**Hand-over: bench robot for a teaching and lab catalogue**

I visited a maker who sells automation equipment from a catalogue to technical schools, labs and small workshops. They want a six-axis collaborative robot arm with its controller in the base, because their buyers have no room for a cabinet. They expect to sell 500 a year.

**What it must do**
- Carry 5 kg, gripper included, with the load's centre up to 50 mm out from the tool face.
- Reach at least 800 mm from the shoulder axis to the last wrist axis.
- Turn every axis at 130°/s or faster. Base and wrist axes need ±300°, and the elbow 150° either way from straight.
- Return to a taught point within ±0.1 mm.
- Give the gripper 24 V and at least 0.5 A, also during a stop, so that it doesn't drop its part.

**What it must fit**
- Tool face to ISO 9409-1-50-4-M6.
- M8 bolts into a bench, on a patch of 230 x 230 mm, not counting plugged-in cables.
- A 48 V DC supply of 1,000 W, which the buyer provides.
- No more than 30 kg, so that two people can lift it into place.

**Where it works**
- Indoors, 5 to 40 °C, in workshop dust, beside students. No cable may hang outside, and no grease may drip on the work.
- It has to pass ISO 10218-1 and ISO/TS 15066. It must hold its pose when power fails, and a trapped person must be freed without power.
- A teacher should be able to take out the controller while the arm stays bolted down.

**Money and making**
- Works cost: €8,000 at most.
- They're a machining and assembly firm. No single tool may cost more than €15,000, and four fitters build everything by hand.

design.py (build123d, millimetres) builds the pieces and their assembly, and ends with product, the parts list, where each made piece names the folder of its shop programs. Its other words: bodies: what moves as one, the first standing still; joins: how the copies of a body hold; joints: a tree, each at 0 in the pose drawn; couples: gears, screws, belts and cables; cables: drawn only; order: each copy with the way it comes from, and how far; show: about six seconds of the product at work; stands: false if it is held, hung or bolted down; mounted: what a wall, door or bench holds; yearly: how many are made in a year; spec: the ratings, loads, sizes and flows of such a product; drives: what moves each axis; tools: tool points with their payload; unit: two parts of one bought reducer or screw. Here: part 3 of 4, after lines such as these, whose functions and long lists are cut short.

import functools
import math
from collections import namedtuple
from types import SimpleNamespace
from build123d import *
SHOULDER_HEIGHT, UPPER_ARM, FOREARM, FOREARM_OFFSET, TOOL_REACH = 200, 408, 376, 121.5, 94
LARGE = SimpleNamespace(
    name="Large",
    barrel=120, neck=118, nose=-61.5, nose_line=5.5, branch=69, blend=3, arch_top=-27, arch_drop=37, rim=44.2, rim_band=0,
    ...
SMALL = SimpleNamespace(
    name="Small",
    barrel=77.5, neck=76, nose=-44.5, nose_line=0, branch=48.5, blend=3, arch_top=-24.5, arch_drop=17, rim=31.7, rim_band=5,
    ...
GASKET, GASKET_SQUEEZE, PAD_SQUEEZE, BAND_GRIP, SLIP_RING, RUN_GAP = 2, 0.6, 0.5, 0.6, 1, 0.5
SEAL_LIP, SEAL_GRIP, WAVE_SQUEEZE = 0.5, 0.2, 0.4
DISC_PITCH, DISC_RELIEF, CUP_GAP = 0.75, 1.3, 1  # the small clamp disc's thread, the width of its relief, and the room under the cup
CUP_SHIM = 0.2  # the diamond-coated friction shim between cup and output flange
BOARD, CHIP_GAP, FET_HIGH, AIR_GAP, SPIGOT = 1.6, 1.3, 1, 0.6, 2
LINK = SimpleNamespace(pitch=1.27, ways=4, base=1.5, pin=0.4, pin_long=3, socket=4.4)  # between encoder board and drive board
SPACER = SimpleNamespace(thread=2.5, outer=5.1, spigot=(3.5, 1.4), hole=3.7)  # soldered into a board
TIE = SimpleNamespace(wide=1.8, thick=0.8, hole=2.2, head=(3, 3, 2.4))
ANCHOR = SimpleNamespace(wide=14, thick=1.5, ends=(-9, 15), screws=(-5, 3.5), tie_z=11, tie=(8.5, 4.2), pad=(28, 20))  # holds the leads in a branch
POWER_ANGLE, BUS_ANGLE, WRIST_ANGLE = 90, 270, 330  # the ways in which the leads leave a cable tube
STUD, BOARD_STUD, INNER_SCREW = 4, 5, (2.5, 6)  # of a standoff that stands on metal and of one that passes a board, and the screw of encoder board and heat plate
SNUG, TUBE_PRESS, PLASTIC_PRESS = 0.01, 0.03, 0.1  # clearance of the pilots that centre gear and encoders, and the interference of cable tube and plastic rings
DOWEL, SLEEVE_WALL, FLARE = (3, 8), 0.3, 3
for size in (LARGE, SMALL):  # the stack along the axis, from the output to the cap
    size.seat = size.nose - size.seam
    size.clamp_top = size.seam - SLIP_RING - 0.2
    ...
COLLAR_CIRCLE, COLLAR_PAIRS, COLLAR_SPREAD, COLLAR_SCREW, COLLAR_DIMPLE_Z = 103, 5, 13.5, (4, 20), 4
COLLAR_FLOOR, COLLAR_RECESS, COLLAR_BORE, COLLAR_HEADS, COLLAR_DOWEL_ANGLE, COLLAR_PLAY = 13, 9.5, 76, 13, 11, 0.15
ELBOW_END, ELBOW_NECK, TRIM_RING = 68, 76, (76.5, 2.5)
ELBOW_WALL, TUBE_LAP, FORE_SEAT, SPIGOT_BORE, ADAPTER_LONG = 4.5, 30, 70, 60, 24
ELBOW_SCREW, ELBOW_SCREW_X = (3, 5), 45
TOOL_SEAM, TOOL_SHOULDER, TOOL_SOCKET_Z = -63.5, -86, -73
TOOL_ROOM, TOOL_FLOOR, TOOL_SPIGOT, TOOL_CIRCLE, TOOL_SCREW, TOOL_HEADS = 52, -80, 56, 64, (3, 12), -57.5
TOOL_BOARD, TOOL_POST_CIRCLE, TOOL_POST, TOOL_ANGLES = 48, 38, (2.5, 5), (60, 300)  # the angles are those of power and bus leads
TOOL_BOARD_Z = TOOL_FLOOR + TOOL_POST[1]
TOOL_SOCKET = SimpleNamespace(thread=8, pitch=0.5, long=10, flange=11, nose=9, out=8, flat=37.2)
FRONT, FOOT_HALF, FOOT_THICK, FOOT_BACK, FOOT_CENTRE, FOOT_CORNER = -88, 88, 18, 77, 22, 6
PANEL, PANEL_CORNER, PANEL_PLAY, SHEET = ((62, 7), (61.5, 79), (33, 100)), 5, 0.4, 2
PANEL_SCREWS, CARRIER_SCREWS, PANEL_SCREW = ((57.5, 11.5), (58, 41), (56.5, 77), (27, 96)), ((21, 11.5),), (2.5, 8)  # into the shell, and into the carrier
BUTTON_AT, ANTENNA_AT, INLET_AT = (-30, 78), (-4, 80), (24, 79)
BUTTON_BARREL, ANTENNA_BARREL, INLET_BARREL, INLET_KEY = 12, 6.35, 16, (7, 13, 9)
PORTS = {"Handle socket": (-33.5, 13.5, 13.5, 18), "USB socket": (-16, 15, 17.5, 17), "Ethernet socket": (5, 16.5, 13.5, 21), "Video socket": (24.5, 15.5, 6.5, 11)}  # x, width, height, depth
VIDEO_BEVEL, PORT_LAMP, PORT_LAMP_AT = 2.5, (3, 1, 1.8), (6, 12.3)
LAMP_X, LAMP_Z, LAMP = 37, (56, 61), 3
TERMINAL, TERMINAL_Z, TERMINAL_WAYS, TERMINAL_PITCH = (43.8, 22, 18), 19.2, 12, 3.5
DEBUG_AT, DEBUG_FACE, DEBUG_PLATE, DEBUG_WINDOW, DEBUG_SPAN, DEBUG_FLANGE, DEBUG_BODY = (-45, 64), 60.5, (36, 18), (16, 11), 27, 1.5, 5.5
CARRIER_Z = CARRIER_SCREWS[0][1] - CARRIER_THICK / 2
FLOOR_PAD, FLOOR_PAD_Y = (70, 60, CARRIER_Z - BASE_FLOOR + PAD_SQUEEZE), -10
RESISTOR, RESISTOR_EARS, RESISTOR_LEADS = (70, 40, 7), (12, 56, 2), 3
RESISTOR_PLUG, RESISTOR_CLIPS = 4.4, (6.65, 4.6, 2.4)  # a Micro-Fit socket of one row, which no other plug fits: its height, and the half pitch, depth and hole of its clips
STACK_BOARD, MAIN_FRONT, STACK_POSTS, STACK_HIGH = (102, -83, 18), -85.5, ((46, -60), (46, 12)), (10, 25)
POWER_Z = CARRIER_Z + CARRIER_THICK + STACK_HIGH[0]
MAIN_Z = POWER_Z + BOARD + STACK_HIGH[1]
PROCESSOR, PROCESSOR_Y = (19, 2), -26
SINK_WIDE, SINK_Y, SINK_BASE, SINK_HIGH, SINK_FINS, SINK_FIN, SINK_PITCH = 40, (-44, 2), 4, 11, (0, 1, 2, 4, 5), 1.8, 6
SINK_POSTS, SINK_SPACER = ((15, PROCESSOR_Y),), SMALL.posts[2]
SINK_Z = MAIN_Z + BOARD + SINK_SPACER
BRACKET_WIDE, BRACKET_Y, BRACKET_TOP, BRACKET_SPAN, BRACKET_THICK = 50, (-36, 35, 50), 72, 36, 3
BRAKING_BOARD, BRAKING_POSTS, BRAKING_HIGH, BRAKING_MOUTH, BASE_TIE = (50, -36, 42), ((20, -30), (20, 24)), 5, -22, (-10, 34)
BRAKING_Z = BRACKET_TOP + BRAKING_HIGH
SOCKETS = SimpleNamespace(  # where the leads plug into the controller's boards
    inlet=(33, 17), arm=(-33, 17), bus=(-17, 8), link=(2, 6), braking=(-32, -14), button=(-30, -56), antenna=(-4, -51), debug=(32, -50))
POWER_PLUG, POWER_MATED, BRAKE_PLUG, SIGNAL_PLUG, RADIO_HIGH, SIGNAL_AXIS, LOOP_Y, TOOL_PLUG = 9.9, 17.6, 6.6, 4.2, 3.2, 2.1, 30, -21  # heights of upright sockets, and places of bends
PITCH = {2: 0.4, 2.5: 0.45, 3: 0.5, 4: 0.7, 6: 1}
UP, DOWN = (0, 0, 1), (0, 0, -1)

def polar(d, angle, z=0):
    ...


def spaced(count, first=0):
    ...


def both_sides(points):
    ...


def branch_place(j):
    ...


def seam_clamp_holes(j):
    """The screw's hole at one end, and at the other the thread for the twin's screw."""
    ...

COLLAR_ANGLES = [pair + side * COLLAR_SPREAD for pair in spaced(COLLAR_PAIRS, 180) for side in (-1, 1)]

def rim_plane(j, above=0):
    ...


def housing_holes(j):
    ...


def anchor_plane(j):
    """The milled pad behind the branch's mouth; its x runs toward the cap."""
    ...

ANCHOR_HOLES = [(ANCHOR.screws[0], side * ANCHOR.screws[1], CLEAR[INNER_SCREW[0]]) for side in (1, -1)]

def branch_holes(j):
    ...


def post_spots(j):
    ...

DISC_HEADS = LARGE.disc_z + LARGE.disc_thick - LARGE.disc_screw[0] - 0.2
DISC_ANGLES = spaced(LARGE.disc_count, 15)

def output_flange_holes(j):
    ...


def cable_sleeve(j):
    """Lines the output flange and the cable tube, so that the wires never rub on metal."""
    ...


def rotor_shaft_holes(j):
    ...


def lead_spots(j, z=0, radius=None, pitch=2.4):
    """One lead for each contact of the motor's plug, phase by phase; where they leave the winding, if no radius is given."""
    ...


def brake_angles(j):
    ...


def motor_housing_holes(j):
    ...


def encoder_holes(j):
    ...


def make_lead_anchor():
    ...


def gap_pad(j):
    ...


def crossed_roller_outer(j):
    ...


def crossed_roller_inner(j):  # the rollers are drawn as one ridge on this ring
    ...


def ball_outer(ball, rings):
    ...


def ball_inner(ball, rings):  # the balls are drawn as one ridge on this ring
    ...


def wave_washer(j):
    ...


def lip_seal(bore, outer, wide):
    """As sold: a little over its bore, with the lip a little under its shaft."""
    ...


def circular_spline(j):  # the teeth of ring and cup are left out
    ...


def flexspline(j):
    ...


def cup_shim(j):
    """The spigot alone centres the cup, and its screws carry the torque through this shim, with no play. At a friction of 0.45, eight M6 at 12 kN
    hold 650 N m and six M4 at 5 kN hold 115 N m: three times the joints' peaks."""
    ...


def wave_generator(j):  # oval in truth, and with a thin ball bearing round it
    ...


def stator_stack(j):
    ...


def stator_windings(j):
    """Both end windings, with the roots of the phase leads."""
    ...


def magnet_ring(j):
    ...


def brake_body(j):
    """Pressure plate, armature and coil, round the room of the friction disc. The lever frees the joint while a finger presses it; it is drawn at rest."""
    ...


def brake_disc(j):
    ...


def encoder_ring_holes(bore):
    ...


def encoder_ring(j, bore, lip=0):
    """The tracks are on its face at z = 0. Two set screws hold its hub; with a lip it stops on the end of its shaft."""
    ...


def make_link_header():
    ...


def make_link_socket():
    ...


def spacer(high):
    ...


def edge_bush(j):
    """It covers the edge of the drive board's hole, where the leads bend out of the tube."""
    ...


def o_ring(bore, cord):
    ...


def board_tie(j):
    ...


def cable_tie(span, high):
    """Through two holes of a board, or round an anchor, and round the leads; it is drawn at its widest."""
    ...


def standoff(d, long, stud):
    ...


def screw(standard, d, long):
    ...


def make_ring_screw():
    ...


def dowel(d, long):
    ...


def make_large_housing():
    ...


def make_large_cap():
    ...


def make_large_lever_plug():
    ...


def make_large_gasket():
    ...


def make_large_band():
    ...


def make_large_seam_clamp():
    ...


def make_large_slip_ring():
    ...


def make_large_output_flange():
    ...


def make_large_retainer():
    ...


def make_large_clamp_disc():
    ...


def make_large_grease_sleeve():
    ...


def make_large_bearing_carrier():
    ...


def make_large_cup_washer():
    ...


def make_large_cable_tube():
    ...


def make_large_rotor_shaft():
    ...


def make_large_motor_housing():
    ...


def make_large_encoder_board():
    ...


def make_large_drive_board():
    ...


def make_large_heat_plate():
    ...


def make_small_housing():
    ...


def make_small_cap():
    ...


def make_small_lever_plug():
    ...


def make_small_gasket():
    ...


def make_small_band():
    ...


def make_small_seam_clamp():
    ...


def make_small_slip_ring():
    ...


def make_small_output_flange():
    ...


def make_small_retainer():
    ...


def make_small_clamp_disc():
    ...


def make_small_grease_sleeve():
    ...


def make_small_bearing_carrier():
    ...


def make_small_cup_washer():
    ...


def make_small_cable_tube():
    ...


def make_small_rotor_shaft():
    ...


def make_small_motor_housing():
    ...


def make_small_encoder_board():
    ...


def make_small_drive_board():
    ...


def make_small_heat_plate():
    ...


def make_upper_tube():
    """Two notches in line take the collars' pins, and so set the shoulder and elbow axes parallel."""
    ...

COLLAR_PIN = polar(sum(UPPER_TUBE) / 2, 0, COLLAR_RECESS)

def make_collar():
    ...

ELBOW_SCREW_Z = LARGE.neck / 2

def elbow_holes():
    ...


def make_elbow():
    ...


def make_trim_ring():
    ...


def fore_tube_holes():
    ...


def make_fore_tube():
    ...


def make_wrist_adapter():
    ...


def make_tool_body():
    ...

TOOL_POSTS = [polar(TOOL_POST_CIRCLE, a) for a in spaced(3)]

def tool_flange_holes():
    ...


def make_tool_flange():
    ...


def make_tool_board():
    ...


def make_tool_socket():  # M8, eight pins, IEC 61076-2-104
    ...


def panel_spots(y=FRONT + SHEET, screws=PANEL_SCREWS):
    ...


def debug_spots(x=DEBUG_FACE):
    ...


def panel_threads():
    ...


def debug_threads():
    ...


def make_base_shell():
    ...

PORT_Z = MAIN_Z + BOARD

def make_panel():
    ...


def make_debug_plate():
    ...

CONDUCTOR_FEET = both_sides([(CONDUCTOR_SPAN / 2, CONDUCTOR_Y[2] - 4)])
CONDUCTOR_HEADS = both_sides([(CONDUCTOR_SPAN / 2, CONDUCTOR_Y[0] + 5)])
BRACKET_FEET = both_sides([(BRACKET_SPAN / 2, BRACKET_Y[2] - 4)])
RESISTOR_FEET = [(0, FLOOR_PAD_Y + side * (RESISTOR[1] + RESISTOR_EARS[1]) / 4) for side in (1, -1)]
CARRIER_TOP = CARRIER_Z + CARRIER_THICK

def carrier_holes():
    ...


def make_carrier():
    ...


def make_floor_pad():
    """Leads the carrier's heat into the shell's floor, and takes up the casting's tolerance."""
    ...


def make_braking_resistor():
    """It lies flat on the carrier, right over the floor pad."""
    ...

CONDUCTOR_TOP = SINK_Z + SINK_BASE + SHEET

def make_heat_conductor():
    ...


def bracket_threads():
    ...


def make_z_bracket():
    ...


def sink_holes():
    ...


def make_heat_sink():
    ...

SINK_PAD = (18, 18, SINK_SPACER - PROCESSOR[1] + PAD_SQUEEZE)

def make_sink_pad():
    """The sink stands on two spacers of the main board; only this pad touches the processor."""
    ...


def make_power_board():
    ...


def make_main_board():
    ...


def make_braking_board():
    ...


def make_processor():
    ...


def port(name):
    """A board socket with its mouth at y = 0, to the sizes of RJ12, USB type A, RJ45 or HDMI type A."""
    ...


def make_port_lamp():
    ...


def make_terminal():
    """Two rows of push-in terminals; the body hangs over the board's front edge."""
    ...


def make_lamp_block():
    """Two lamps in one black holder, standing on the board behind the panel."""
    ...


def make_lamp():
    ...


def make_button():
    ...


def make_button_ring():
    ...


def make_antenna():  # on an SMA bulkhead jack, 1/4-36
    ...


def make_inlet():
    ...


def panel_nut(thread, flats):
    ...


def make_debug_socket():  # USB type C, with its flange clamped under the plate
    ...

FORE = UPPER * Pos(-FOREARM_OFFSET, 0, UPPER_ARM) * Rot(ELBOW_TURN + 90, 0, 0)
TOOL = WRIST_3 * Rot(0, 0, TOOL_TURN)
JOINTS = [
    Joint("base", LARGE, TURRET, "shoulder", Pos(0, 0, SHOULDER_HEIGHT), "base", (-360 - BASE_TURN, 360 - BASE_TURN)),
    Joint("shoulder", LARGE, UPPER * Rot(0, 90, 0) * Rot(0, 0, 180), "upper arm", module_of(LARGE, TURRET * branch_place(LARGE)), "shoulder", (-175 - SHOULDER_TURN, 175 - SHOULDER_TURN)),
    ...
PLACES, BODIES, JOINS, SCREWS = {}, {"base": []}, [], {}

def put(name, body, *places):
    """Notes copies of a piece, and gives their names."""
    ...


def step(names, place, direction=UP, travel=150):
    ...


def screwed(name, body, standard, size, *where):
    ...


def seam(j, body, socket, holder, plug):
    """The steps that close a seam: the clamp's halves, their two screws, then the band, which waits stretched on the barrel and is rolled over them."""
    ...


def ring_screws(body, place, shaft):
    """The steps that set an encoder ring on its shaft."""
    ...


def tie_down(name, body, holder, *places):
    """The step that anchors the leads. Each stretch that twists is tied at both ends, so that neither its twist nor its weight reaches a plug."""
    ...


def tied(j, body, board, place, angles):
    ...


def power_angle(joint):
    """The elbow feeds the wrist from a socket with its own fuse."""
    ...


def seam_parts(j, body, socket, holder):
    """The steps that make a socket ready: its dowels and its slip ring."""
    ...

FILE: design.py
def module(joint):
    """The copies of one joint module: its housing's name, the steps that build it, and those that close it."""
    j, at, out = joint.size, joint.housing, joint.output
    fixed, turning, spinning = joint.housing_body, joint.output_body, f"{joint.name} rotor"
    on = lambda name, body, place, z=0: put(f"{j.name} {name}", body, place * Pos(0, 0, z))
    fasten = lambda name, body, size, place, circle, angles, z, direction=UP: screwed(f"{j.name} {name}", body, "ISO4762", size, place, [polar(circle, a, z) for a in angles], direction)
    posts = lambda name, z, circle=j.post_circle, angles=j.post_angles: put(f"{j.name} {name}", fixed, *[at * Pos(polar(circle, a, z)) * Rot(0, 0, a + 90) for a in angles])
    group = lambda name, steps, direction=UP: [{"group": f"{joint.name} {name}", "steps": steps}, step([f"@{joint.name} {name}"], at, direction, 170)]
    inner_screws = lambda spots, z: screwed("Inner screw", fixed, "ISO7380", INNER_SCREW, at, [(x, y, z) for x, y, *_ in spots])
    facing_down, link = at * Pos(0, 0, j.shaft_end) * Rot(180, 0, 0), at * Rot(0, 0, j.link_angle) * Pos(j.link_circle / 2, 0, 0)

    shell, shaft, motor, carrier = on("housing", fixed, at), on("rotor shaft", spinning, at), on("motor housing", fixed, at), on("bearing carrier", fixed, at)
    magnets, stack, windings = on("motor rotor", spinning, at, j.stator_z), on("motor stack", fixed, at, j.stator_z), on("motor windings", fixed, at, j.stator_z)
    balls = [on("rotor bearing inner ring", spinning, at, z) + on("rotor bearing outer ring", fixed, at, z) for z in (j.wall_top - j.ball[2], j.motor_end)]
    tube_balls = on("tube bearing inner ring", turning, out, j.tube_ball_z) + on("tube bearing outer ring", spinning, at, j.tube_ball_z)
    tube_seal, sleeve, grease_sleeve = on("tube seal", spinning, facing_down), on("cable sleeve", turning, out), on("grease sleeve", fixed, at)
    flange, tube, retainer, seal = on("output flange", turning, out), on("cable tube", turning, out), on("retainer", fixed, at), on("output seal", fixed, at, j.nose + SEAL_LIP)
    rollers = on("output bearing inner ring", turning, out, j.bearing_z) + on("output bearing outer ring", fixed, at, j.bearing_z)
    encoder, header = on("encoder board", fixed, at, j.encoder_z), put("Link header", fixed, link * Pos(0, 0, j.encoder_z + j.encoder_thick))
    drive, socket, bush = on("drive board", fixed, at, j.drive_z), put("Link socket", fixed, link * Pos(0, 0, j.drive_z - LINK.socket)), on("edge bush", fixed, at, j.drive_z)
    spacers = put(f"{j.name} spacer", fixed, *[at * Pos(x, y, j.drive_z + BOARD) for x, y in j.plate_screws])
    JOINS.extend([[*magnets, *shaft, "glue"], [*stack, *motor, "glue"], [*sleeve, *tube, "glue"], [*header, *encoder, "solder"], *[[name, *drive, "solder"] for name in socket + spacers]])
    JOINS.extend([name, *holder, "press"] for names, holder in (
        ([balls[0][0], balls[1][0], tube_balls[1], *tube_seal], shaft), ([*tube, rollers[0]], flange), (seal, retainer), (grease_sleeve, shell), (bush, drive)) for name in names)
    # The front rotor bearing is bonded in its carrier, and takes the wave generator's thrust both ways.
    JOINS.append([balls[0][1], *carrier, "glue"])
    disc = on("clamp disc", turning, out)
    disc_screws = [fasten("disc screw", turning, j.disc_screw, out, j.disc_circle, DISC_ANGLES, DISC_HEADS)] if j is LARGE else []
    JOINS.extend([[*disc, *flange, "glue"]] if j is SMALL else [])
    front_seal, rear_seal = on("retainer O-ring", fixed, at, j.recess_z - j.o_groove[1] / 2), on("carrier O-ring", fixed, at, (j.wall_z + j.carrier_z) / 2)
    on_pad = at * anchor_plane(j).location
    anchor = put("Lead anchor", fixed, on_pad)
    # The round cup is meshed with the rigid ring first, in sight through the open gear wall. Teeth, cup and generator are packed with strain wave grease,
    # and the generator then enters from behind, while its rotor is turned. The tube's bearing is pressed in first, while the bare shaft stands on the anvil.
    steps = [
        {"put": shell}, step(anchor, on_pad, UP, 30), screwed("Inner screw", fixed, "ISO7380", INNER_SCREW, on_pad, [(x, y, ANCHOR.thick) for x, y, _ in ANCHOR_HOLES], UP, 30),
        step(on("circular spline", fixed, at, j.ring_z), at, DOWN),
        fasten("spline screw", fixed, j.ring_screw, at, j.ring_circle, spaced(j.ring_count), j.ring_z, DOWN),
        step(grease_sleeve, at, DOWN),
        *group("output", [{"put": flange}, step(tube, at), step(sleeve, at, DOWN), *group("retainer", [{"put": retainer}, step(seal, at), step(front_seal, at)]), step(rollers, at),
                          step(disc, at), *disc_screws, step(on("cup shim", turning, out, j.shim_z), at), step(on("flexspline", turning, out, j.ring_z), at),
                          step(on("cup washer", turning, out), at), fasten("cup screw", turning, j.cup_screw, out, j.cup_circle, spaced(j.cup_count), j.cup_z + j.boss[1] + j.washer_thick)], DOWN),
        fasten("retainer screw", fixed, j.retainer_screw, at, j.retainer_circle, spaced(j.retainer_count, 15), j.nose + j.retainer_screw[0], DOWN),
        *group("rotor", [{"put": shaft}, step(tube_balls, at), step(magnets, at), step(balls[0], at, DOWN), step(balls[1], at), step(carrier, at, DOWN), {"put": rear_seal, "in_place": "opened"},
                         step(on("wave generator", spinning, at, j.ring_z), at, DOWN), fasten("generator screw", spinning, j.generator_screw, at, j.generator_circle, spaced(4, 45), j.ring_z, DOWN)]),
        *group("stator", [{"put": motor}, step(stack + windings, at, DOWN), step(on("wave washer", fixed, at, j.motor_end + j.ball[2] - WAVE_SQUEEZE / 2), at, DOWN)]),
        fasten("tie screw", fixed, j.tie_screw, at, j.tie_circle, j.tie_angles, j.brake_z),
        step(tube_seal, at),
        step(on("brake body", fixed, at, j.brake_z) + on("brake disc", spinning, at, j.brake_z), at),
        fasten("brake screw", fixed, j.brake_screw, at, j.brake_circle, brake_angles(j), j.brake_z + j.brake[1]),
        step(on("motor encoder ring", spinning, facing_down), at), *ring_screws(spinning, facing_down, j.ring_seat - SNUG),
        # The encoder board has its own three posts, which the cap doesn't touch.
        step(posts("encoder standoff", j.brake_z, j.encoder_circle, spaced(3, j.encoder_angle)), at),
        *group("encoder board", [{"put": encoder}, step(header, at)]), inner_screws(encoder_holes(j), j.encoder_z + j.encoder_thick),
        step(on("output encoder ring", turning, out, j.output_ring_z), at), *ring_screws(turning, out * Pos(0, 0, j.output_ring_z), j.tube[0] - SNUG),
        step(posts("long standoff", j.brake_z), at), *group("drive board", [{"put": drive}, step(socket, at, DOWN), step(spacers + bush, at)]),
        step(posts("short standoff", j.drive_z + BOARD), at),
        tie_down("Anchor tie", fixed, anchor, on_pad * Pos(ANCHOR.tie_z, 0, 0)),
    ]
    plate, pad = on("heat plate", fixed, at, j.plate_z), on("gap pad", fixed, at)
    cover, cover_seal = on("cap", fixed, at), put(f"{j.name} gasket", fixed, at * rim_plane(j).location)
    JOINS.extend([[*pad, *plate, "glue"], [*cover_seal, *shell, "glue"]])  # both are self-adhesive
    plug = on("lever plug", fixed, at)
    JOINS.append([*plug, *cover, "press"])
    closing = [tied(j, fixed, drive, at * Pos(0, 0, j.drive_z), (power_angle(joint), BUS_ANGLE)),
               *group("heat plate", [{"put": plate}, step(pad, at, DOWN)]), inner_screws(j.plate_screws, j.plate_z + j.plate_thick), step(cover_seal, at), step(cover, at),
               screwed(f"{j.name} cap screw", fixed, "ISO7380", j.cap_screw, at, [spot + (0, 0, j.plate_z + j.plate_thick + j.cap_floor) for spot in post_spots(j)]),
               step(plug, at, polar(2, j.lever_angle), 20)]
    return SimpleNamespace(shell=shell[0], flange=flange[0], steps=steps, closing=closing, socket=out * Pos(0, 0, j.seat), size=j, body=turning, at=at, name=joint.name)


def controller():
    """The steps that stack the boards, screw the panel to their carrier and slide that drawer into the base."""
    here, ahead = Pos(), (0, -1, 0)
    at = lambda name, *spots: put(name, "base", *[Pos(spot) for spot in spots])
    fasten = lambda name, size, spots, z, direction=UP: screwed(name, "base", "ISO4762", size, here, [(x, y, z) for x, y in spots], direction, 20)
    stack, braking = both_sides(STACK_POSTS), both_sides(BRAKING_POSTS)
    power, main, chopper = at("Power board", (0, 0, POWER_Z)), at("Main board", (0, 0, MAIN_Z)), at("Braking board", (0, 0, BRAKING_Z))
    terminals = at("Terminal", *[(side * (TERMINAL[0] / 2 + 0.1), FRONT, TERMINAL_Z) for side in (-1, 1)])
    sockets = [at(name, (x, FRONT, PORT_Z))[0] for name, (x, *_) in PORTS.items()]
    holder, chip, sink = at("Lamp holder", (LAMP_X, FRONT, PORT_Z)), at("Processor", (0, PROCESSOR_Y, PORT_Z)), at("Heat sink", (0, 0, SINK_Z))
    spacers, sink_pad = at("Small spacer", *[(x, y, PORT_Z) for x, y in both_sides(SINK_POSTS)]), at("Sink pad", (0, PROCESSOR_Y, SINK_Z))
    port_lamp = at("Ethernet lamp", (PORTS["Ethernet socket"][0] + PORT_LAMP_AT[0], FRONT, PORT_Z + PORT_LAMP_AT[1]))
    lamps = [put(name, "base", Pos(LAMP_X, FRONT + SHEET + 0.3, z) * Rot(90, 0, 0))[0] for name, z in zip(("Red lamp", "Green lamp"), LAMP_Z)]
    JOINS.extend([[name, *power, "solder"] for name in terminals] + [[name, *main, "solder"] for name in sockets + holder + chip + spacers])
    JOINS.append([*sink_pad, *sink, "glue"])  # self-adhesive
    JOINS.append([*port_lamp, "Ethernet socket-1", "press"])  # the lens comes fitted in the bought socket
    face = Pos(0, FRONT, 0) * Rot(90, 0, 0)
    fittings = []
    for name, spot in (("Button", BUTTON_AT), ("Antenna", ANTENNA_AT), ("Inlet", INLET_AT)):
        lit = put("Button ring", "base", face * Pos(*spot)) if name == "Button" else []
        JOINS.extend([lens, "Button-1", "press"] for lens in lit)  # the lit ring comes fitted in the bought button
        fittings += [step(put(name, "base", face * Pos(*spot)) + lit, face, UP, 30), step(put(f"{name} nut", "base", face * Pos(*spot, -SHEET)), face, DOWN, 30)]
    side = Plane((DEBUG_FACE, *DEBUG_AT), x_dir=(0, 1, 0), z_dir=(1, 0, 0)).location
    carrier, pad = at("Carrier", (0, 0, CARRIER_Z)), at("Floor pad", (0, FLOOR_PAD_Y, CARRIER_Z))
    JOINS.append([*pad, *carrier, "glue"])
    button_heads = lambda spots, direction: screwed("Panel screw", "base", "ISO7380", PANEL_SCREW, here, spots, direction, 20)
    return [
        {"group": "controller", "steps": [
            {"put": carrier}, step(pad, here, DOWN),
            step(at("Braking resistor", (0, FLOOR_PAD_Y, CARRIER_TOP)), here), fasten("Bracket screw", (3, 6), RESISTOR_FEET, CARRIER_TOP + RESISTOR_EARS[2]),
            step(at("Stack foot", *[(x, y, CARRIER_TOP) for x, y in stack]), here),
            {"group": "power board", "steps": [{"put": power}, *[step([name], here) for name in terminals]]}, step(["@power board"], here),
            step(at("Stack standoff", *[(x, y, POWER_Z + BOARD) for x, y in stack]), here),
            {"group": "main board", "steps": [
                {"put": main}, step(sockets + port_lamp + chip + spacers, here), step(holder + lamps, here),
                {"group": "heat sink", "steps": [{"put": sink}, step(sink_pad, here, DOWN)]}, step(["@heat sink"], here),
                screwed("Sink screw", "base", "ISO7380", PANEL_SCREW, here, [(x, y, SINK_Z + SINK_BASE) for x, y in both_sides(SINK_POSTS)], UP, 20)]}, step(["@main board"], here),
            fasten("Board screw", (3, 5), stack, PORT_Z),
            step(at("Heat conductor", (0, 0, 0)), here), fasten("Board screw", (3, 5), CONDUCTOR_FEET, CARRIER_TOP + SHEET), fasten("Board screw", (3, 5), CONDUCTOR_HEADS, CONDUCTOR_TOP),
            step(at("Z bracket", (0, 0, 0)), here), fasten("Bracket screw", (3, 6), BRACKET_FEET, CARRIER_TOP + BRACKET_THICK),
            step(at("Bracket standoff", *[(x, y, BRACKET_TOP) for x, y in braking]), here), step(chopper, here),
            fasten("Board screw", (3, 5), braking, BRAKING_Z + BOARD), tie_down("Anchor tie", "base", chopper, Pos(*BASE_TIE, BRAKING_Z)),
            {"group": "panel", "steps": [{"put": put("Panel", "base", face * Pos(0, 0, -SHEET))}, *fittings]}, step(["@panel"], here, ahead, 40),
            button_heads(panel_spots(FRONT, CARRIER_SCREWS), ahead)]},
        step(["@controller"], here, ahead, 150), button_heads(panel_spots(FRONT), ahead),
        step(put("Debug socket", "base", side), side, UP, 20), step(put("Debug plate", "base", side * Pos(0, 0, DEBUG_FLANGE)), side, UP, 20),
        button_heads(debug_spots(DEBUG_FACE + DEBUG_FLANGE + SHEET), (1, 0, 0)),
    ]

def arm():
    """Every copy of the robot, and the order in which they go together."""
    base = put("Base shell", "base", Pos())
    m1, m2, m3, m4, m5, m6 = modules = [module(joint) for joint in JOINTS]
    built = lambda m: {"group": f"{m.name} module", "steps": m.steps}
    onto = lambda m, holder: [*seam_parts(m.size, m.body, m.socket, holder), built(m), step([f"@{m.name} module"], m.at, UP, 40), *seam(m.size, m.body, m.socket, holder, m.flange)]

    ends = [m.at * branch_place(LARGE) for m in (m2, m3)]
    collars, upper_tube = put("Collar", "upper arm", *ends), put("Upper tube", "upper arm", ends[0] * Pos(0, 0, COLLAR_FLOOR))
    pins = put("Dowel", "upper arm", *[end * Pos(polar(COLLAR_CIRCLE, COLLAR_DOWEL_ANGLE, -DOWEL[1] / 2)) for end in ends])
    collar_pins = put("Dowel", "upper arm", *[end * Pos(COLLAR_PIN) for end in ends])
    pinned = lambda k: [{"group": f"collar {k + 1}", "steps": [{"put": [collars[k]]}, step([collar_pins[k]], ends[k], UP, 40)]}, step([f"@collar {k + 1}"], ends[k], DOWN, 40)]
    collar_screws = [[screwed("Collar screw", "upper arm", "ISO4762", COLLAR_SCREW, end, [polar(COLLAR_CIRCLE, a, COLLAR_HEADS)], UP, 40) for a in COLLAR_ANGLES] for end in ends]
    wrist_end = m4.at * branch_place(SMALL)
    elbow, adapter = put("Elbow", "forearm", FORE), put("Wrist adapter", "forearm", wrist_end)
    trims = put("Trim ring", "forearm", FORE * Pos(0, 0, ELBOW_END), wrist_end * Pos(0, 0, ADAPTER_LONG))
    fore_tube = put("Fore tube", "forearm", FORE * Pos(0, 0, ELBOW_END + TRIM_RING[1]))
    cross_pins = put("Dowel", "forearm", *[PLACES["Fore tube"][0] * Plane(h.at + h.along * 0.1, z_dir=h.along).location for h in fore_tube_holes()])
    tool_board = put("Tool board", "tool", TOOL * Pos(0, 0, TOOL_BOARD_Z))
    tool_body, tool_flange = put("Tool body", "tool", TOOL), put("Tool flange", "tool", TOOL)
    tool_socket = TOOL * Plane((-TOOL_SOCKET.flat, 0, TOOL_SOCKET_Z), z_dir=(-1, 0, 0)).location
    JOINS.extend([[name, *upper_tube, "glue"] for name in collars] + [[*fore_tube, name, "glue"] for name in elbow + adapter]
                 + [[pin, holder, "press"] for pin, holder in zip(pins + collar_pins + cross_pins, [m2.shell, m3.shell] + collars + elbow + adapter)])

    def under(m, holder, name, steps):
        """A group with a socket that goes onto a module's output from below."""
        return [{"group": name, "steps": steps + seam_parts(m.size, m.body, m.socket, holder)}, step([f"@{name}"], m.at, DOWN, 40), *seam(m.size, m.body, m.socket, holder, m.flange)]

    order = [
        {"put": base}, *controller(), *onto(m1, base[0]), *onto(m2, m1.shell), step(pins[:1], ends[0], UP, 20),
        {"group": "upper link", "steps": [{"put": upper_tube}, *pinned(0), *pinned(1)]},
        step(["@upper link"], ends[0], UP, 40), *collar_screws[0],
        {"group": "elbow module", "steps": m3.steps + [step(pins[1:], ends[1], UP, 20)]}, step(["@elbow module"], ends[1], DOWN, 40), *collar_screws[1],
        *under(m3, elbow[0], "fore link", [
            {"put": elbow}, screwed("Elbow plug", "forearm", "ISO4026", ELBOW_SCREW, FORE, [(ELBOW_SCREW_X, 0, ELBOW_SCREW_Z + 0.3)], UP, 20),
            step(trims[:1], FORE, UP, 40), step(fore_tube, FORE, UP, 40), step(trims[1:], FORE, UP, 40), step(adapter, FORE, UP, 40), step(cross_pins, FORE, (-1, 0, 0), 20)]),
        {"group": "wrist 1 module", "steps": m4.steps + seam_parts(SMALL, "forearm", wrist_end, m4.shell)}, step(["@wrist 1 module"], wrist_end, DOWN, 40),
        *seam(SMALL, "forearm", wrist_end, m4.shell, adapter[0]),
        *under(m4, m5.shell, "wrist 2 module", m5.steps), *under(m5, m6.shell, "wrist 3 module", m6.steps),
        *under(m6, tool_body[0], "tool end", [
            {"put": tool_flange}, step(put("Tool socket", "tool", tool_socket), tool_socket, UP, 20),
            step(put("Tool standoff", "tool", *[TOOL * Pos(spot + (0, 0, TOOL_FLOOR)) for spot in TOOL_POSTS]), TOOL),
            step(tool_board, TOOL), tied(SMALL, "tool", tool_board, TOOL * Pos(0, 0, TOOL_BOARD_Z), TOOL_ANGLES),
            screwed("Tool board screw", "tool", "ISO4762", TOOL_POST, TOOL, [spot + (0, 0, TOOL_BOARD_Z + BOARD) for spot in TOOL_POSTS]),
            step(tool_body, TOOL), screwed("Tool screw", "tool", "ISO4762", TOOL_SCREW, TOOL, [polar(TOOL_CIRCLE, a, TOOL_HEADS) for a in spaced(8, 22.5)])]),
    ]
    return order + [closing for m in modules for closing in m.closing]


ORDER = arm()


# ---------------------------------------------------------------- harness

# Every lead ends in a latching plug, whose crimped contacts go in after threading; the plugs and the harness's lacing aren't drawn
# The bus's five cores, the brakes' pairs and the two or three wires of each pole on a power plug are each drawn as one round lead
LANES = ((1, "red rubber"), (0, "black rubber"), (-1, "grey rubber"))  # 48 V, 0 V and the bus
SLACK, DEBUG_LOOP = (34, 24, 100), (47.5, 0)  # the loops that let the drawer come out with its leads plugged in
RISE_X, BRAKING_RISE_X = -36, -48  # where the arm's leads and the braking leads climb the drawer
SPARE_TURNS = (50, 60, 20)  # the spare length that lies coiled in the upper tube: its diameter, its start, and its rise in a sixth of a turn


def cable(d, finish, corners):
    """A lead along straight runs between corners (body, point), bent to a little over three diameters."""
    ways = [(b - a).normalized() for (_, a), (_, b) in zip(corners, corners[1:])]
    through = [(*corners[0], ways[0])]
    for (body, spot), before, after in zip(corners[1:], ways, ways[1:]):
        reach = 3.2 * d * math.tan(math.radians(before.get_angle(after)) / 2)
        through += [(body, spot - before * reach, before), (body, spot + after * reach, after)] if reach > 0.05 else [(body, spot, after)]
    return {"d": d, "finish": finish, "through": [[body, [round(v, 3) for v in spot], [round(v, 5) for v in along]] for body, spot, along in through + [(*corners[-1], ways[-1])]]}


def on_body(body, place, points):
    return [(body, (place * Pos(spot)).position) for spot in points]


def lane_in_socket(j, lane):
    """A lane's place across its socket, and its height over the board."""
    return (0, SIGNAL_AXIS) if lane < 0 else ((lane - 0.5) * j.wire_pitch, j.wire_high)


def centre_leg(body, board, j, wires, lane, angle):
    """From a socket, under its tie, to the middle of the board."""
    across, high = lane_in_socket(wires, lane)
    return on_body(body, board * Rot(0, 0, angle), [(j.tube_socket, -across, BOARD + high), (j.wire_offset, -across, BOARD + high)])


def tube_leg(joint, lane):
    """From a drive board into the cable tube."""
    j, angle = joint.size, BUS_ANGLE if lane < 0 else power_angle(joint)
    return centre_leg(joint.housing_body, joint.housing * Pos(0, 0, j.drive_z), j, SMALL if angle == WRIST_ANGLE else j, lane, angle)


def branch_leg(joint, lane):
    """From a drive board through its notch and the motor housing's, and under the anchor's tie into the branch."""
    j = joint.size
    (across, high), (mouth, y), (drop, z0, z1) = lane_in_socket(j, lane), j.branch_socket, j.drop
    start, z, spread = (-y if lane < 0 else y + across), j.drive_z + BOARD + high, lane * j.bus
    held = j.anchor_x + ANCHOR.thick + j.bus / 2 + 0.1
    return on_body(joint.housing_body, joint.housing, [(mouth, start, z), (drop, start, z), (drop, spread, z0), (held, spread, z1), (held, spread, -j.wire_offset / 4)])


def trunk(lane, finish):
    """The seven sections from the controller to the tool. The last needs no 48 V lead, as the tool hangs on the logic rail."""
    j1, j2, j3, j4, j5, j6 = JOINTS
    (x, y), (across, high) = SOCKETS.bus if lane < 0 else SOCKETS.arm, lane_in_socket(LARGE, lane)
    x, z, back, deck = x + across, POWER_Z + BOARD + high, BASE_TIE[1] + lane * LARGE.bus, BRAKING_Z + BOARD + LARGE.bus / 2 + 0.1
    wide, long, roof = SLACK[0], SLACK[1], SLACK[2] + 3 * lane
    start = on_body("base", Pos(), [(x, y, z), (x, back, z), (RISE_X, back, MAIN_Z), (RISE_X, back, deck), (BRAKING_BOARD[0] / 3, back, deck),
                                    (wide, long, roof), (wide, -long, roof), (2 * lane, -long, roof), (2 * lane, 2 * lane, roof + 10)])
    coil, first, rise = SPARE_TURNS
    spare = on_body("upper arm", j2.housing * branch_place(LARGE), [(0, 3 * lane, 20), *[polar(coil + 6 * lane, 60 * k, first + rise * k) for k in range(9)], (0, -3 * lane, UPPER_ARM - 2 * LARGE.branch - 20)])
    end = centre_leg("tool", TOOL * Pos(0, 0, TOOL_BOARD_Z), SMALL, SMALL, lane, TOOL_ANGLES[lane < 0])
    large = [start + tube_leg(j1, lane)[::-1], branch_leg(j1, lane) + tube_leg(j2, lane)[::-1], branch_leg(j2, lane) + spare + branch_leg(j3, lane)[::-1]]
    small = [tube_leg(j3, lane) + on_body("forearm", FORE, [(0, 2 * lane, 0)]) + branch_leg(j4, lane)[::-1], tube_leg(j4, lane) + branch_leg(j5, lane)[::-1],
             tube_leg(j5, lane) + branch_leg(j6, lane)[::-1], *[tube_leg(j6, lane) + end[::-1]] * (lane < 1)]
    return [cable(j.bus if lane < 0 else j.wire, finish, corners) for j, sections in ((LARGE, large), (SMALL, small)) for corners in sections]


def module_leads(joint):
    """The motor's phases and the brake's pair, each to its socket under the drive board."""
    j = joint.size
    lead = lambda d, finish, points: cable(d, finish, on_body(joint.housing_body, joint.housing, points))
    rise, plug = Vector(0, 0, 3), Vector(0, 0, POWER_MATED - POWER_PLUG)
    roots, pins = lead_spots(j, j.motor_end), lead_spots(j, j.drive_z - POWER_PLUG, j.motor_socket, 3)
    colours, coil = [colour for colour in ("yellow", "blue", "brown") for _ in j.lead_rows], j.brake_z + j.brake[1] - 5
    return [lead(j.lead, f"{colour} rubber", [root, root + rise, pin - plug - rise, pin]) for root, pin, colour in zip(roots, pins, colours)] + [
        lead(1.5, "white rubber", [polar(d, j.brake_angle, z) for d, z in ((j.brake[0], coil), (2 * j.brake_socket, coil), (2 * j.brake_socket, j.drive_z - BRAKE_PLUG))])]


def base_leads():
    lead = lambda d, finish, points: cable(d, finish, on_body("base", Pos(), points))
    s, deck, leads = SOCKETS, POWER_Z + BOARD, []
    down_to = lambda start, socket, high: [start, (*socket, start[2]), (*socket, PORT_Z + high)]
    for side, (_, finish) in zip((1, -1), LANES):
        (x, z), wide, low = INLET_AT, s.inlet[0] + side * LARGE.wire_pitch / 2, deck + LARGE.wire_high
        leads.append(lead(LARGE.wire, finish, [(x + 3 * side, FRONT + 14, z), (x + 3 * side, FRONT + 24, z), (wide, BRAKING_BOARD[1] - 8, z), (wide, LOOP_Y, z), (wide, LOOP_Y, low), (wide, s.inlet[1], low)]))
        wall, socket, board = BRAKING_RISE_X, BRAKING_MOUTH, BRAKING_Z + BOARD
        for x, y, z, top in ((*s.braking, low, board + LARGE.wire_high),  # to the braking board, from the arm rail and from the resistor
                             (-RESISTOR[0] / 2, RESISTOR_LEADS, CARRIER_TOP + RESISTOR[2] / 2, board + RESISTOR_PLUG / 2)):
            leads.append(lead(LARGE.wire, finish, [(across, y + side * LARGE.wire_pitch / 2, high) for across, high in ((x, z), (wall, z), (wall, top - 12), (wall + 12, top), (socket, top))]))
    return leads + [
        lead(3, "grey rubber", [(*s.link, deck + SIGNAL_PLUG), (*s.link, MAIN_Z - SIGNAL_PLUG)]),
        lead(2.5, "grey rubber", down_to((BUTTON_AT[0], FRONT + 18, BUTTON_AT[1]), s.button, SIGNAL_PLUG)),
        lead(1.2, "black rubber", down_to((ANTENNA_AT[0], FRONT + 9, ANTENNA_AT[1]), s.antenna, RADIO_HIGH)),
        lead(2.2, "black rubber", [(DEBUG_FACE - DEBUG_BODY, *DEBUG_AT), (DEBUG_LOOP[0], *DEBUG_AT), (*DEBUG_LOOP, DEBUG_AT[1]), *down_to((s.debug[0], DEBUG_LOOP[1], DEBUG_AT[1]), s.debug, SIGNAL_PLUG)]),
        cable(2, "grey rubber", on_body("tool", TOOL, [(x, 0, TOOL_SOCKET_Z + 1) for x in (TOOL_SOCKET.long - TOOL_SOCKET.flat, TOOL_PLUG)]))]


def placed(name, piece=None):
    """The copies of a piece; a screw is made from its noted standard and size."""
    piece = piece or screw(*SCREWS[name])
    return [place * piece for place in PLACES[name]]


if __name__ == "__main__":
    assembly = Compound(children=[
        *placed("Base shell", make_base_shell()),  # Base shell
        *placed("Large housing", make_large_housing()),  # Large housing
        *placed("Large rotor shaft", make_large_rotor_shaft()),  # Large rotor shaft
        *placed("Large motor housing", make_large_motor_housing()),  # Large motor housing
        *placed("Large motor rotor", magnet_ring(LARGE)),  # Large motor rotor
        *placed("Large motor stack", stator_stack(LARGE)),  # Large motor stack
        *placed("Large motor windings", stator_windings(LARGE)),  # Large motor windings
        *placed("Large rotor bearing inner ring", ball_inner(LARGE.ball, LARGE.ball_rings)),  # Large rotor bearing inner ring
        *placed("Large rotor bearing outer ring", ball_outer(LARGE.ball, LARGE.ball_rings)),  # Large rotor bearing outer ring
        *placed("Large tube seal", lip_seal(*LARGE.tube_seal)),  # Large tube seal
        *placed("Large cable sleeve", cable_sleeve(LARGE)),  # Large cable sleeve
        *placed("Large output flange", make_large_output_flange()),  # Large output flange
        *placed("Large cable tube", make_large_cable_tube()),  # Large cable tube
        *placed("Large retainer", make_large_retainer()),  # Large retainer
        *placed("Large output seal", lip_seal(*LARGE.seal)),  # Large output seal
        *placed("Large output bearing inner ring", crossed_roller_inner(LARGE)),  # Large output bearing inner ring
        *placed("Large output bearing outer ring", crossed_roller_outer(LARGE)),  # Large output bearing outer ring
        *placed("Large motor encoder ring", encoder_ring(LARGE, LARGE.ring_seat)),  # Large motor encoder ring
        *placed("Large output encoder ring", encoder_ring(LARGE, LARGE.tube[0], LARGE.tube[1])),  # Large output encoder ring
        *placed("Large wave washer", wave_washer(LARGE)),  # Large wave washer
        *placed("Large tie screw"),  # Large tie screw
        *placed("Large wave generator", wave_generator(LARGE)),  # Large wave generator
        *placed("Large generator screw"),  # Large generator screw
        *placed("Large circular spline", circular_spline(LARGE)),  # Large circular spline
        *placed("Large spline screw"),  # Large spline screw
        *placed("Large clamp disc", make_large_clamp_disc()),  # Large clamp disc
        *placed("Large disc screw"),  # Large disc screw
        *placed("Large retainer O-ring", o_ring(LARGE.o_rings[0], LARGE.cord)),  # Large retainer O-ring
        *placed("Large carrier O-ring", o_ring(LARGE.o_rings[1], LARGE.cord)),  # Large carrier O-ring
        *placed("Large flexspline", flexspline(LARGE)),  # Large flexspline
        *placed("Large cup washer", make_large_cup_washer()),  # Large cup washer
        *placed("Large cup screw"),  # Large cup screw
        *placed("Large retainer screw"),  # Large retainer screw
        *placed("Large brake body", brake_body(LARGE)),  # Large brake body
        *placed("Large brake disc", brake_disc(LARGE)),  # Large brake disc
        *placed("Large brake screw"),  # Large brake screw
        *placed("Large long standoff", standoff(LARGE.post, LARGE.posts[1], STUD)),  # Large long standoff
        *placed("Large encoder board", make_large_encoder_board()),  # Large encoder board
        *placed("Large short standoff", standoff(LARGE.post, LARGE.posts[2], BOARD_STUD)),  # Large short standoff
        *placed("Large drive board", make_large_drive_board()),  # Large drive board
        *placed("Large bearing carrier", make_large_bearing_carrier()),  # Large bearing carrier
        *placed("Large grease sleeve", make_large_grease_sleeve()),  # Large grease sleeve
        *placed("Large cup shim", cup_shim(LARGE)),  # Large cup shim
        *placed("Large tube bearing inner ring", ball_inner(LARGE.tube_ball, LARGE.tube_ball_rings)),  # Large tube bearing inner ring
        *placed("Large tube bearing outer ring", ball_outer(LARGE.tube_ball, LARGE.tube_ball_rings)),  # Large tube bearing outer ring
        *placed("Large encoder standoff", standoff(INNER_SCREW[0], LARGE.posts[0], STUD)),  # Large encoder standoff
        *placed("Large spacer", spacer(LARGE.posts[2])),  # Large spacer
        *placed("Large edge bush", edge_bush(LARGE)),  # Large edge bush
        *placed("Large cable tie", board_tie(LARGE)),  # Large cable tie
        *placed("Large heat plate", make_large_heat_plate()),  # Large heat plate
        *placed("Large gap pad", gap_pad(LARGE)),  # Large gap pad
        *placed("Large lever plug", make_large_lever_plug()),  # Large lever plug
        *placed("Large cap", make_large_cap()),  # Large cap
        *placed("Large gasket", make_large_gasket()),  # Large gasket
        *placed("Large cap screw"),  # Large cap screw
        *placed("Small housing", make_small_housing()),  # Small housing
        *placed("Small rotor shaft", make_small_rotor_shaft()),  # Small rotor shaft
        *placed("Small motor housing", make_small_motor_housing()),  # Small motor housing
        *placed("Small motor rotor", magnet_ring(SMALL)),  # Small motor rotor
        *placed("Small motor stack", stator_stack(SMALL)),  # Small motor stack
        *placed("Small motor windings", stator_windings(SMALL)),  # Small motor windings
        *placed("Small rotor bearing inner ring", ball_inner(SMALL.ball, SMALL.ball_rings)),  # Small rotor bearing inner ring
        *placed("Small rotor bearing outer ring", ball_outer(SMALL.ball, SMALL.ball_rings)),  # Small rotor bearing outer ring
        *placed("Small tube seal", lip_seal(*SMALL.tube_seal)),  # Small tube seal
        *placed("Small cable sleeve", cable_sleeve(SMALL)),  # Small cable sleeve
        *placed("Small output flange", make_small_output_flange()),  # Small output flange
        *placed("Small cable tube", make_small_cable_tube()),  # Small cable tube
        *placed("Small retainer", make_small_retainer()),  # Small retainer
        *placed("Small output seal", lip_seal(*SMALL.seal)),  # Small output seal
        *placed("Small output bearing inner ring", crossed_roller_inner(SMALL)),  # Small output bearing inner ring
        *placed("Small output bearing outer ring", crossed_roller_outer(SMALL)),  # Small output bearing outer ring
        *placed("Small motor encoder ring", encoder_ring(SMALL, SMALL.ring_seat)),  # Small motor encoder ring
        *placed("Small output encoder ring", encoder_ring(SMALL, SMALL.tube[0], SMALL.tube[1])),  # Small output encoder ring
        *placed("Small wave washer", wave_washer(SMALL)),  # Small wave washer
        *placed("Small tie screw"),  # Small tie screw
        *placed("Small wave generator", wave_generator(SMALL)),  # Small wave generator
        *placed("Small generator screw"),  # Small generator screw
        *placed("Small circular spline", circular_spline(SMALL)),  # Small circular spline
        *placed("Small spline screw"),  # Small spline screw
        *placed("Small clamp disc", make_small_clamp_disc()),  # Small clamp disc
        *placed("Small retainer O-ring", o_ring(SMALL.o_rings[0], SMALL.cord)),  # Small retainer O-ring
        *placed("Small carrier O-ring", o_ring(SMALL.o_rings[1], SMALL.cord)),  # Small carrier O-ring
        *placed("Small flexspline", flexspline(SMALL)),  # Small flexspline
        *placed("Small cup washer", make_small_cup_washer()),  # Small cup washer
        *placed("Small cup screw"),  # Small cup screw
        *placed("Small retainer screw"),  # Small retainer screw
        *placed("Small brake body", brake_body(SMALL)),  # Small brake body
        *placed("Small brake disc", brake_disc(SMALL)),  # Small brake disc
        *placed("Small brake screw"),  # Small brake screw
        *placed("Small long standoff", standoff(SMALL.post, SMALL.posts[1], STUD)),  # Small long standoff
        *placed("Small encoder board", make_small_encoder_board()),  # Small encoder board
        *placed("Small short standoff", standoff(SMALL.post, SMALL.posts[2], BOARD_STUD)),  # Small short standoff
        *placed("Small drive board", make_small_drive_board()),  # Small drive board
        *placed("Small bearing carrier", make_small_bearing_carrier()),  # Small bearing carrier
        *placed("Small grease sleeve", make_small_grease_sleeve()),  # Small grease sleeve
        *placed("Small cup shim", cup_shim(SMALL)),  # Small cup shim
        *placed("Small tube bearing inner ring", ball_inner(SMALL.tube_ball, SMALL.tube_ball_rings)),  # Small tube bearing inner ring
        *placed("Small tube bearing outer ring", ball_outer(SMALL.tube_ball, SMALL.tube_ball_rings)),  # Small tube bearing outer ring
        *placed("Small encoder standoff", standoff(INNER_SCREW[0], SMALL.posts[0], STUD)),  # Small encoder standoff
        *placed("Small spacer", spacer(SMALL.posts[2])),  # Small spacer
        *placed("Small edge bush", edge_bush(SMALL)),  # Small edge bush
        *placed("Small cable tie", board_tie(SMALL)),  # Small cable tie
        *placed("Small heat plate", make_small_heat_plate()),  # Small heat plate
        *placed("Small gap pad", gap_pad(SMALL)),  # Small gap pad
        *placed("Small lever plug", make_small_lever_plug()),  # Small lever plug
        *placed("Small cap", make_small_cap()),  # Small cap
        *placed("Small gasket", make_small_gasket()),  # Small gasket
        *placed("Small cap screw"),  # Small cap screw
        *placed("Ring screw", make_ring_screw()),  # Ring screw
        *placed("Inner screw"),  # Inner screw
        *placed("Lead anchor", make_lead_anchor()),  # Lead anchor
        *placed("Anchor tie", cable_tie(*ANCHOR.tie)),  # Anchor tie
        *placed("Link header", make_link_header()),  # Link header
        *placed("Link socket", make_link_socket()),  # Link socket
        *placed("Collar", make_collar()),  # Collar
        *placed("Upper tube", make_upper_tube()),  # Upper tube
        *placed("Dowel", dowel(*DOWEL)),  # Dowel
        *placed("Collar screw"),  # Collar screw
        *placed("Elbow", make_elbow()),  # Elbow
        *placed("Wrist adapter", make_wrist_adapter()),  # Wrist adapter
        *placed("Trim ring", make_trim_ring()),  # Trim ring
        *placed("Fore tube", make_fore_tube()),  # Fore tube
        *placed("Tool body", make_tool_body()),  # Tool body
        *placed("Tool flange", make_tool_flange()),  # Tool flange
        *placed("Power board", make_power_board()),  # Power board
        *placed("Main board", make_main_board()),  # Main board
        *placed("Terminal", make_terminal()),  # Terminal
        *placed("Handle socket", port("Handle socket")),  # Handle socket
        *placed("USB socket", port("USB socket")),  # USB socket
        *placed("Ethernet socket", port("Ethernet socket")),  # Ethernet socket
        *placed("Video socket", port("Video socket")),  # Video socket
        *placed("Lamp holder", make_lamp_block()),  # Lamp holder
        *placed("Processor", make_processor()),  # Processor
        *placed("Heat sink", make_heat_sink()),  # Heat sink
        *placed("Sink pad", make_sink_pad()),  # Sink pad
        *placed("Sink screw"),  # Sink screw
        *placed("Ethernet lamp", make_port_lamp()),  # Ethernet lamp
        *placed("Red lamp", make_lamp()),  # Red lamp
        *placed("Green lamp", make_lamp()),  # Green lamp
        *placed("Button ring", make_button_ring()),  # Button ring
        *placed("Button", make_button()),  # Button
        *placed("Button nut", panel_nut(BUTTON_BARREL, 14)),  # Button nut
        *placed("Antenna", make_antenna()),  # Antenna
        *placed("Antenna nut", panel_nut(ANTENNA_BARREL, 8)),  # Antenna nut
        *placed("Inlet", make_inlet()),  # Inlet
        *placed("Inlet nut", panel_nut(INLET_BARREL, 19)),  # Inlet nut
        *placed("Carrier", make_carrier()),  # Carrier
        *placed("Floor pad", make_floor_pad()),  # Floor pad
        *placed("Braking resistor", make_braking_resistor()),  # Braking resistor
        *placed("Stack foot", standoff(3, STACK_HIGH[0], STUD)),  # Stack foot
        *placed("Stack standoff", standoff(3, STACK_HIGH[1], BOARD_STUD)),  # Stack standoff
        *placed("Board screw"),  # Board screw
        *placed("Heat conductor", make_heat_conductor()),  # Heat conductor
        *placed("Z bracket", make_z_bracket()),  # Z bracket
        *placed("Bracket screw"),  # Bracket screw
        *placed("Bracket standoff", standoff(3, BRAKING_HIGH, BRACKET_THICK)),  # Bracket standoff
        *placed("Braking board", make_braking_board()),  # Braking board
        *placed("Panel", make_panel()),  # Panel
        *placed("Panel screw"),  # Panel screw
        *placed("Debug socket", make_debug_socket()),  # Debug socket
        *placed("Debug plate", make_debug_plate()),  # Debug plate
        *placed("Large slip ring", make_large_slip_ring()),  # Large slip ring
        *placed("Large seam dowel", dowel(*LARGE.seam_dowel)),  # Large seam dowel
        *placed("Large seam clamp", make_large_seam_clamp()),  # Large seam clamp
        *placed("Large seam screw"),  # Large seam screw
        *placed("Large band", make_large_band()),  # Large band
        *placed("Elbow plug"),  # Elbow plug
        *placed("Small slip ring", make_small_slip_ring()),  # Small slip ring
        *placed("Small seam clamp", make_small_seam_clamp()),  # Small seam clamp
        *placed("Small seam screw"),  # Small seam screw
        *placed("Small band", make_small_band()),  # Small band
        *placed("Tool socket", make_tool_socket()),  # Tool socket
        *placed("Tool standoff", standoff(*TOOL_POST, BOARD_STUD)),  # Tool standoff
        *placed("Tool board", make_tool_board()),  # Tool board
        *placed("Tool board screw"),  # Tool board screw
        *placed("Tool screw"),  # Tool screw
    ])


# ---------------------------------------------------------------- the product

WHITE, CHARCOAL = "#ececec paint", "#454545"


def thread(male, d, pitch, start, end):
    return {"male": male, "d": d, "pitch": pitch, "from": list(start), "to": list(end)}


def threads_of(holes):
    return [thread(False, h.tap, h.pitch, h.at, h.at + h.along * h.tap_depth) for h in holes if h.tap]


def made(name, material, finish, holes=(), turned_threads=()):
    threads = threads_of(holes) + list(turned_threads)
    return {name: {"folder": name.lower().replace(" ", "_"), "material": material, "finish": finish, **({"threads": threads} if threads else {})}}


def bought(name, what, material, finish, grams, **more):
    return {name: {"bought": what, "material": material, "finish": finish, "grams": grams, **more}}


def bought_standoff(name, d, long, stud):
    deep = min(long - 0.8, 6)
    threads = [thread(True, d, PITCH[d], (0, 0, 0), (0, 0, -stud)), thread(False, d, PITCH[d], (0, 0, long), (0, 0, long - deep))]
    volume = 0.866 * (d + 2.5) ** 2 * long + 0.785 * d ** 2 * (stud - deep)
    return bought(name, f"male-female hexagon standoff M{d} x {long} + {stud}, {d + 2.5} across flats, brass", "brass", "brass", round(0.0085 * volume, 1), threads=threads)


def bought_fitting(name, what, material, finish, grams, d, pitch, long):
    return (bought(name, what, material, finish, grams, threads=[thread(True, d, pitch, (0, 0, 0), (0, 0, -long))])
            | bought(f"{name} nut", f"panel nut {d} x {pitch}", "brass", "nickel", round(d * d / 130, 1), threads=[thread(False, d, pitch, (0, 0, 0), (0, 0, -2.5))]))


def module_pieces(j):
    n, pick = j.name, lambda large, small: large if j is LARGE else small
    by = lambda sizes: " x ".join(map(str, sizes))
    motor = f"frameless torque motor {by(j.stator)}, bore {j.magnet_bore}, {j.motor_torque[0]} N m, {j.motor_torque[1]} N m peak, {round(j.speed * j.ratio / 6)} rpm, 48 V"
    gear = f"strain wave reducer, high-torque cup set {j.gear} with hollow wave generator, {j.ratio} to 1, {j.gear_torque[0]} N m average, {j.gear_torque[1]} N m peak"
    rollers = f"crossed roller bearing {by(j.bearing)}, split outer ring, {j.bearing_kn} kN"
    balls = f"thin section ball bearing {by(j.ball)}, radial, sealed, C3"
    tube_balls = f"thin section ball bearing {by(j.tube_ball)}, radial, shielded, C3"
    brake = f"spring-applied hollow-shaft brake {j.brake_torque} N m, 48 V {pick(8, 4)} W, {by(j.brake)}, with hand release lever"
    track = f"magnetic encoder ring {j.encoder}, nonius tracks of {pick(64, 32)} pole pairs for iC-MU, absolute {pick(19, 18)} bit"
    disc_thread = lambda male: [thread(male, j.disc_bore, DISC_PITCH, (0, 0, j.disc_z - j.disc_hub), (0, 0, j.disc_z + j.disc_thick))] * (j is SMALL)
    return (
        made(f"{n} housing", "aluminium A356", WHITE, housing_holes(j) + branch_holes(j)) | made(f"{n} cap", "PC-ABS", f"{CHARCOAL} plastic") | made(f"{n} lever plug", "rubber NBR", "red rubber")
        | made(f"{n} gasket", "foam", "black foam") | made(f"{n} band", "rubber NBR", f"{CHARCOAL} rubber") | made(f"{n} slip ring", "PTFE", "white plastic")
        | made(f"{n} output flange", "aluminium 7075-T6", "grey anodised aluminium", output_flange_holes(j), disc_thread(True)) | made(f"{n} retainer", "aluminium 6061-T6", "aluminium")
        | made(f"{n} seam clamp", "aluminium 7075-T6", "grey anodised aluminium", seam_clamp_holes(j))
        | made(f"{n} grease sleeve", "acetal (POM)", "white plastic") | made(f"{n} bearing carrier", "aluminium 6061-T6", "aluminium")
        | made(f"{n} clamp disc", "steel C45", "blackened steel", (), disc_thread(False)) | made(f"{n} cup washer", "steel C45", "blackened steel") | made(f"{n} cable tube", "stainless steel 304", "stainless steel")
        | made(f"{n} rotor shaft", "steel C45", "blackened steel", rotor_shaft_holes(j)) | made(f"{n} motor housing", "aluminium 6061-T6", "aluminium", motor_housing_holes(j))
        | made(f"{n} encoder board", "FR4", "green") | made(f"{n} drive board", "FR4", "green") | made(f"{n} heat plate", "aluminium 5052-H32", "aluminium")
        | bought(f"{n} motor stack", motor, "laminated silicon steel", "steel", pick(164, 40)) | bought(f"{n} motor windings", motor, "copper, potted", "copper", pick(169, 44))
        | bought(f"{n} motor rotor", motor, "steel ring with neodymium magnets", "nickel", pick(120, 33))
        | bought(f"{n} circular spline", gear, "cast iron", "grey steel", pick(180, 42)) | bought(f"{n} flexspline", gear, "alloy steel", "bright steel", pick(84, 18))
        | bought(f"{n} wave generator", gear, "bearing steel", "bright steel", pick(150, 27))
        | bought(f"{n} output bearing outer ring", rollers, "bearing steel", "ground steel", pick(173, 71)) | bought(f"{n} output bearing inner ring", rollers, "bearing steel", "ground steel", pick(127, 49))
        | bought(f"{n} rotor bearing outer ring", balls, "bearing steel", "ground steel", pick(12, 4)) | bought(f"{n} rotor bearing inner ring", balls, "bearing steel", "ground steel", pick(13, 4))
        | bought(f"{n} wave washer", f"wave spring washer {by(j.wave[:3])}, {pick(75, 40)} N at {j.wave[3]} high", "spring steel", "bright steel", pick(1.6, 0.4), flexible=True)
        | bought(f"{n} output seal", f"rotary shaft seal {by(j.seal)}, nbr", "rubber", "black rubber", pick(6, 2)) | bought(f"{n} tube seal", f"rotary shaft seal {by(j.tube_seal)}, nbr", "rubber", "black rubber", pick(1, 0.3))
        | bought(f"{n} brake body", brake, "mild steel S235", "zinc steel", pick(230, 52)) | bought(f"{n} brake disc", brake, "steel hub with friction linings", "black linings", pick(20, 5))
        | bought(f"{n} tube bearing outer ring", tube_balls, "bearing steel", "ground steel", pick(1.6, 0.5)) | bought(f"{n} tube bearing inner ring", tube_balls, "bearing steel", "ground steel", pick(1.8, 0.6))
        | bought(f"{n} motor encoder ring", f"{track}, bore {j.ring_seat}", "stainless steel 430", "black magnetic face on steel", pick(23, 7), threads=threads_of(encoder_ring_holes(j.ring_seat)))
        | bought(f"{n} output encoder ring", f"{track}, bore {j.tube[0]}", "stainless steel 430", "black magnetic face on steel", pick(24, 7), threads=threads_of(encoder_ring_holes(j.tube[0])))
        | {f"{n} {seat} O-ring": {"bought": f"ORING {bore}x{j.cord}", "material": "rubber NBR"} for seat, bore in zip(("retainer", "carrier"), j.o_rings)}
        | bought(f"{n} cup shim", f"diamond-coated friction shim {by((j.boss_bore, j.boss[0], CUP_SHIM))}, as sold for the cup of size {j.gear}", "spring steel", "nickel", pick(1, 0.4))
        | bought(f"{n} spacer", f"solder-in threaded spacer M{SPACER.thread} x {j.posts[2]}", "mild steel S235", "tin", 0.5,
                 threads=[thread(False, SPACER.thread, PITCH[SPACER.thread], (0, 0, j.posts[2]), (0, 0, -SPACER.spigot[1]))])
        | bought(f"{n} edge bush", f"flanged nylon bush for a hole of {j.board_hole}", "nylon", "black plastic", pick(0.1, 0.05))
        | bought(f"{n} cable tie", CABLE_TIE, "nylon", "white plastic", 0.1, flexible=True)
        | bought(f"{n} cable sleeve", f"thin-wall polyamide tube {j.tube[1]} x {SLEEVE_WALL}, flared at one end", "nylon", "white plastic", pick(1.5, 0.6))
        | bought(f"{n} gap pad", f"thermal gap pad {by(j.pad[1:])} x {j.posts[2] - FET_HIGH + PAD_SQUEEZE}, 3 W/mK", "silicone", "light blue rubber", pick(8, 3))
        | bought_standoff(f"{n} encoder standoff", INNER_SCREW[0], j.posts[0], STUD) | bought_standoff(f"{n} long standoff", j.post, j.posts[1], STUD)
        | bought_standoff(f"{n} short standoff", j.post, j.posts[2], BOARD_STUD))


LAMPS, BUTTON = "two-level indicator lamp 3 mm, red and green LED, 2 V 10 mA", "panel push button 12 mm, momentary, flush, with lit ring, 24 V 2 A"
ETHERNET, CABLE_TIE = "RJ45 board socket with magnetics and link lamp", f"miniature cable tie {TIE.wide} x 70, nylon, 36 N"
PIECES = (

    module_pieces(LARGE) | module_pieces(SMALL)
    | made("Base shell", "aluminium A356", WHITE, panel_threads() + debug_threads()) | made("Panel", "aluminium 5052-H32", "#dcdcdc paint") | made("Debug plate", "aluminium 5052-H32", "#dcdcdc paint")
    | made("Carrier", "aluminium 5052-H32", "aluminium", carrier_holes()) | made("Heat conductor", "aluminium 5052-H32", "aluminium") | made("Z bracket", "aluminium 5052-H32", "aluminium", bracket_threads())
    | made("Heat sink", "aluminium 6063-T6", "black anodised aluminium", sink_holes())
    | made("Power board", "FR4", "green") | made("Main board", "FR4", "green") | made("Braking board", "FR4", "green") | made("Tool board", "FR4", "green")
    | made("Upper tube", "aluminium 6061-T6", WHITE) | made("Collar", "aluminium 6061-T6", f"{CHARCOAL} paint") | made("Elbow", "aluminium A356", WHITE, elbow_holes())
    | made("Fore tube", "aluminium 6061-T6", WHITE) | made("Trim ring", "acetal (POM)", f"{CHARCOAL} plastic") | made("Wrist adapter", "aluminium 6061-T6", WHITE)
    | made("Tool body", "aluminium 6061-T6", f"{CHARCOAL} anodised aluminium") | made("Tool flange", "aluminium 6061-T6", f"{CHARCOAL} anodised aluminium", tool_flange_holes())
    | made("Lead anchor", "acetal (POM)", "white plastic") | bought("Anchor tie", CABLE_TIE, "nylon", "white plastic", 0.1, flexible=True)
    | bought("Tool socket", "circular connector M8 A, 8 pins, panel, front mount, 30 V, 1.5 A", "brass", f"{CHARCOAL} plastic", 6,
             threads=[thread(True, TOOL_SOCKET.thread, TOOL_SOCKET.pitch, (0, 0, 0), (0, 0, -TOOL_SOCKET.long))])
    | bought_fitting("Button", BUTTON, "stainless steel 304", "stainless steel", 6, BUTTON_BARREL, 0.75, 12) | bought("Button ring", BUTTON, "PC", "#58e0d0 plastic", 0.1)
    | bought_fitting("Antenna", "stub antenna 2.4 GHz on an SMA bulkhead jack", "brass and ABS", f"{CHARCOAL} plastic", 7, ANTENNA_BARREL, 0.7, 9)
    | bought_fitting("Inlet", "circular power connector 16 mm, 4 pins, panel, 60 V, 15 A a pin", "PA6-GF30", "black plastic", 16, INLET_BARREL, 1, 14)
    | bought("Handle socket", "RJ12 board socket", "PBT-GF30", "black plastic", 2) | bought("USB socket", "USB type A board socket, two high", "steel and PBT", "dark grey plastic", 5)
    | bought("Ethernet socket", ETHERNET, "steel and PBT", "dark grey plastic", 6) | bought("Ethernet lamp", ETHERNET, "epoxy", "#50d030 plastic", 0.01)
    | bought("Video socket", "HDMI type A board socket", "steel and LCP", "grey steel", 2)
    | bought("Debug socket", "USB type C flange socket with lead", "steel and PBT", "nickel", 3)
    | bought("Terminal", "push-in terminal block for boards, 2 x 12 ways, pitch 3.5, 8 A", "PA6", "#4a4a44 plastic", 18)
    | bought("Lamp holder", LAMPS, "PA6", "black plastic", 0.6) | bought("Red lamp", LAMPS, "epoxy", "#e01818 plastic", 0.1) | bought("Green lamp", LAMPS, "epoxy", "#50d030 plastic", 0.1)
    | bought("Processor", "application processor with its memory and regulators in one package, BGA 324, 19 x 19, 5 V 4 W", "epoxy and silicon", "black plastic", 2)
    | bought("Sink pad", f"thermal gap pad {SINK_PAD[0]} x {SINK_PAD[1]} x {SINK_PAD[2]}, 3 W/mK", "silicone", "light blue rubber", 2.5)
    | bought("Braking resistor", "flat aluminium-clad braking resistor 3.3 ohm, 100 W on a heat sink, 1 kW for 2 s, with thermal cut-out", "aluminium and ceramic", "aluminium", 50)
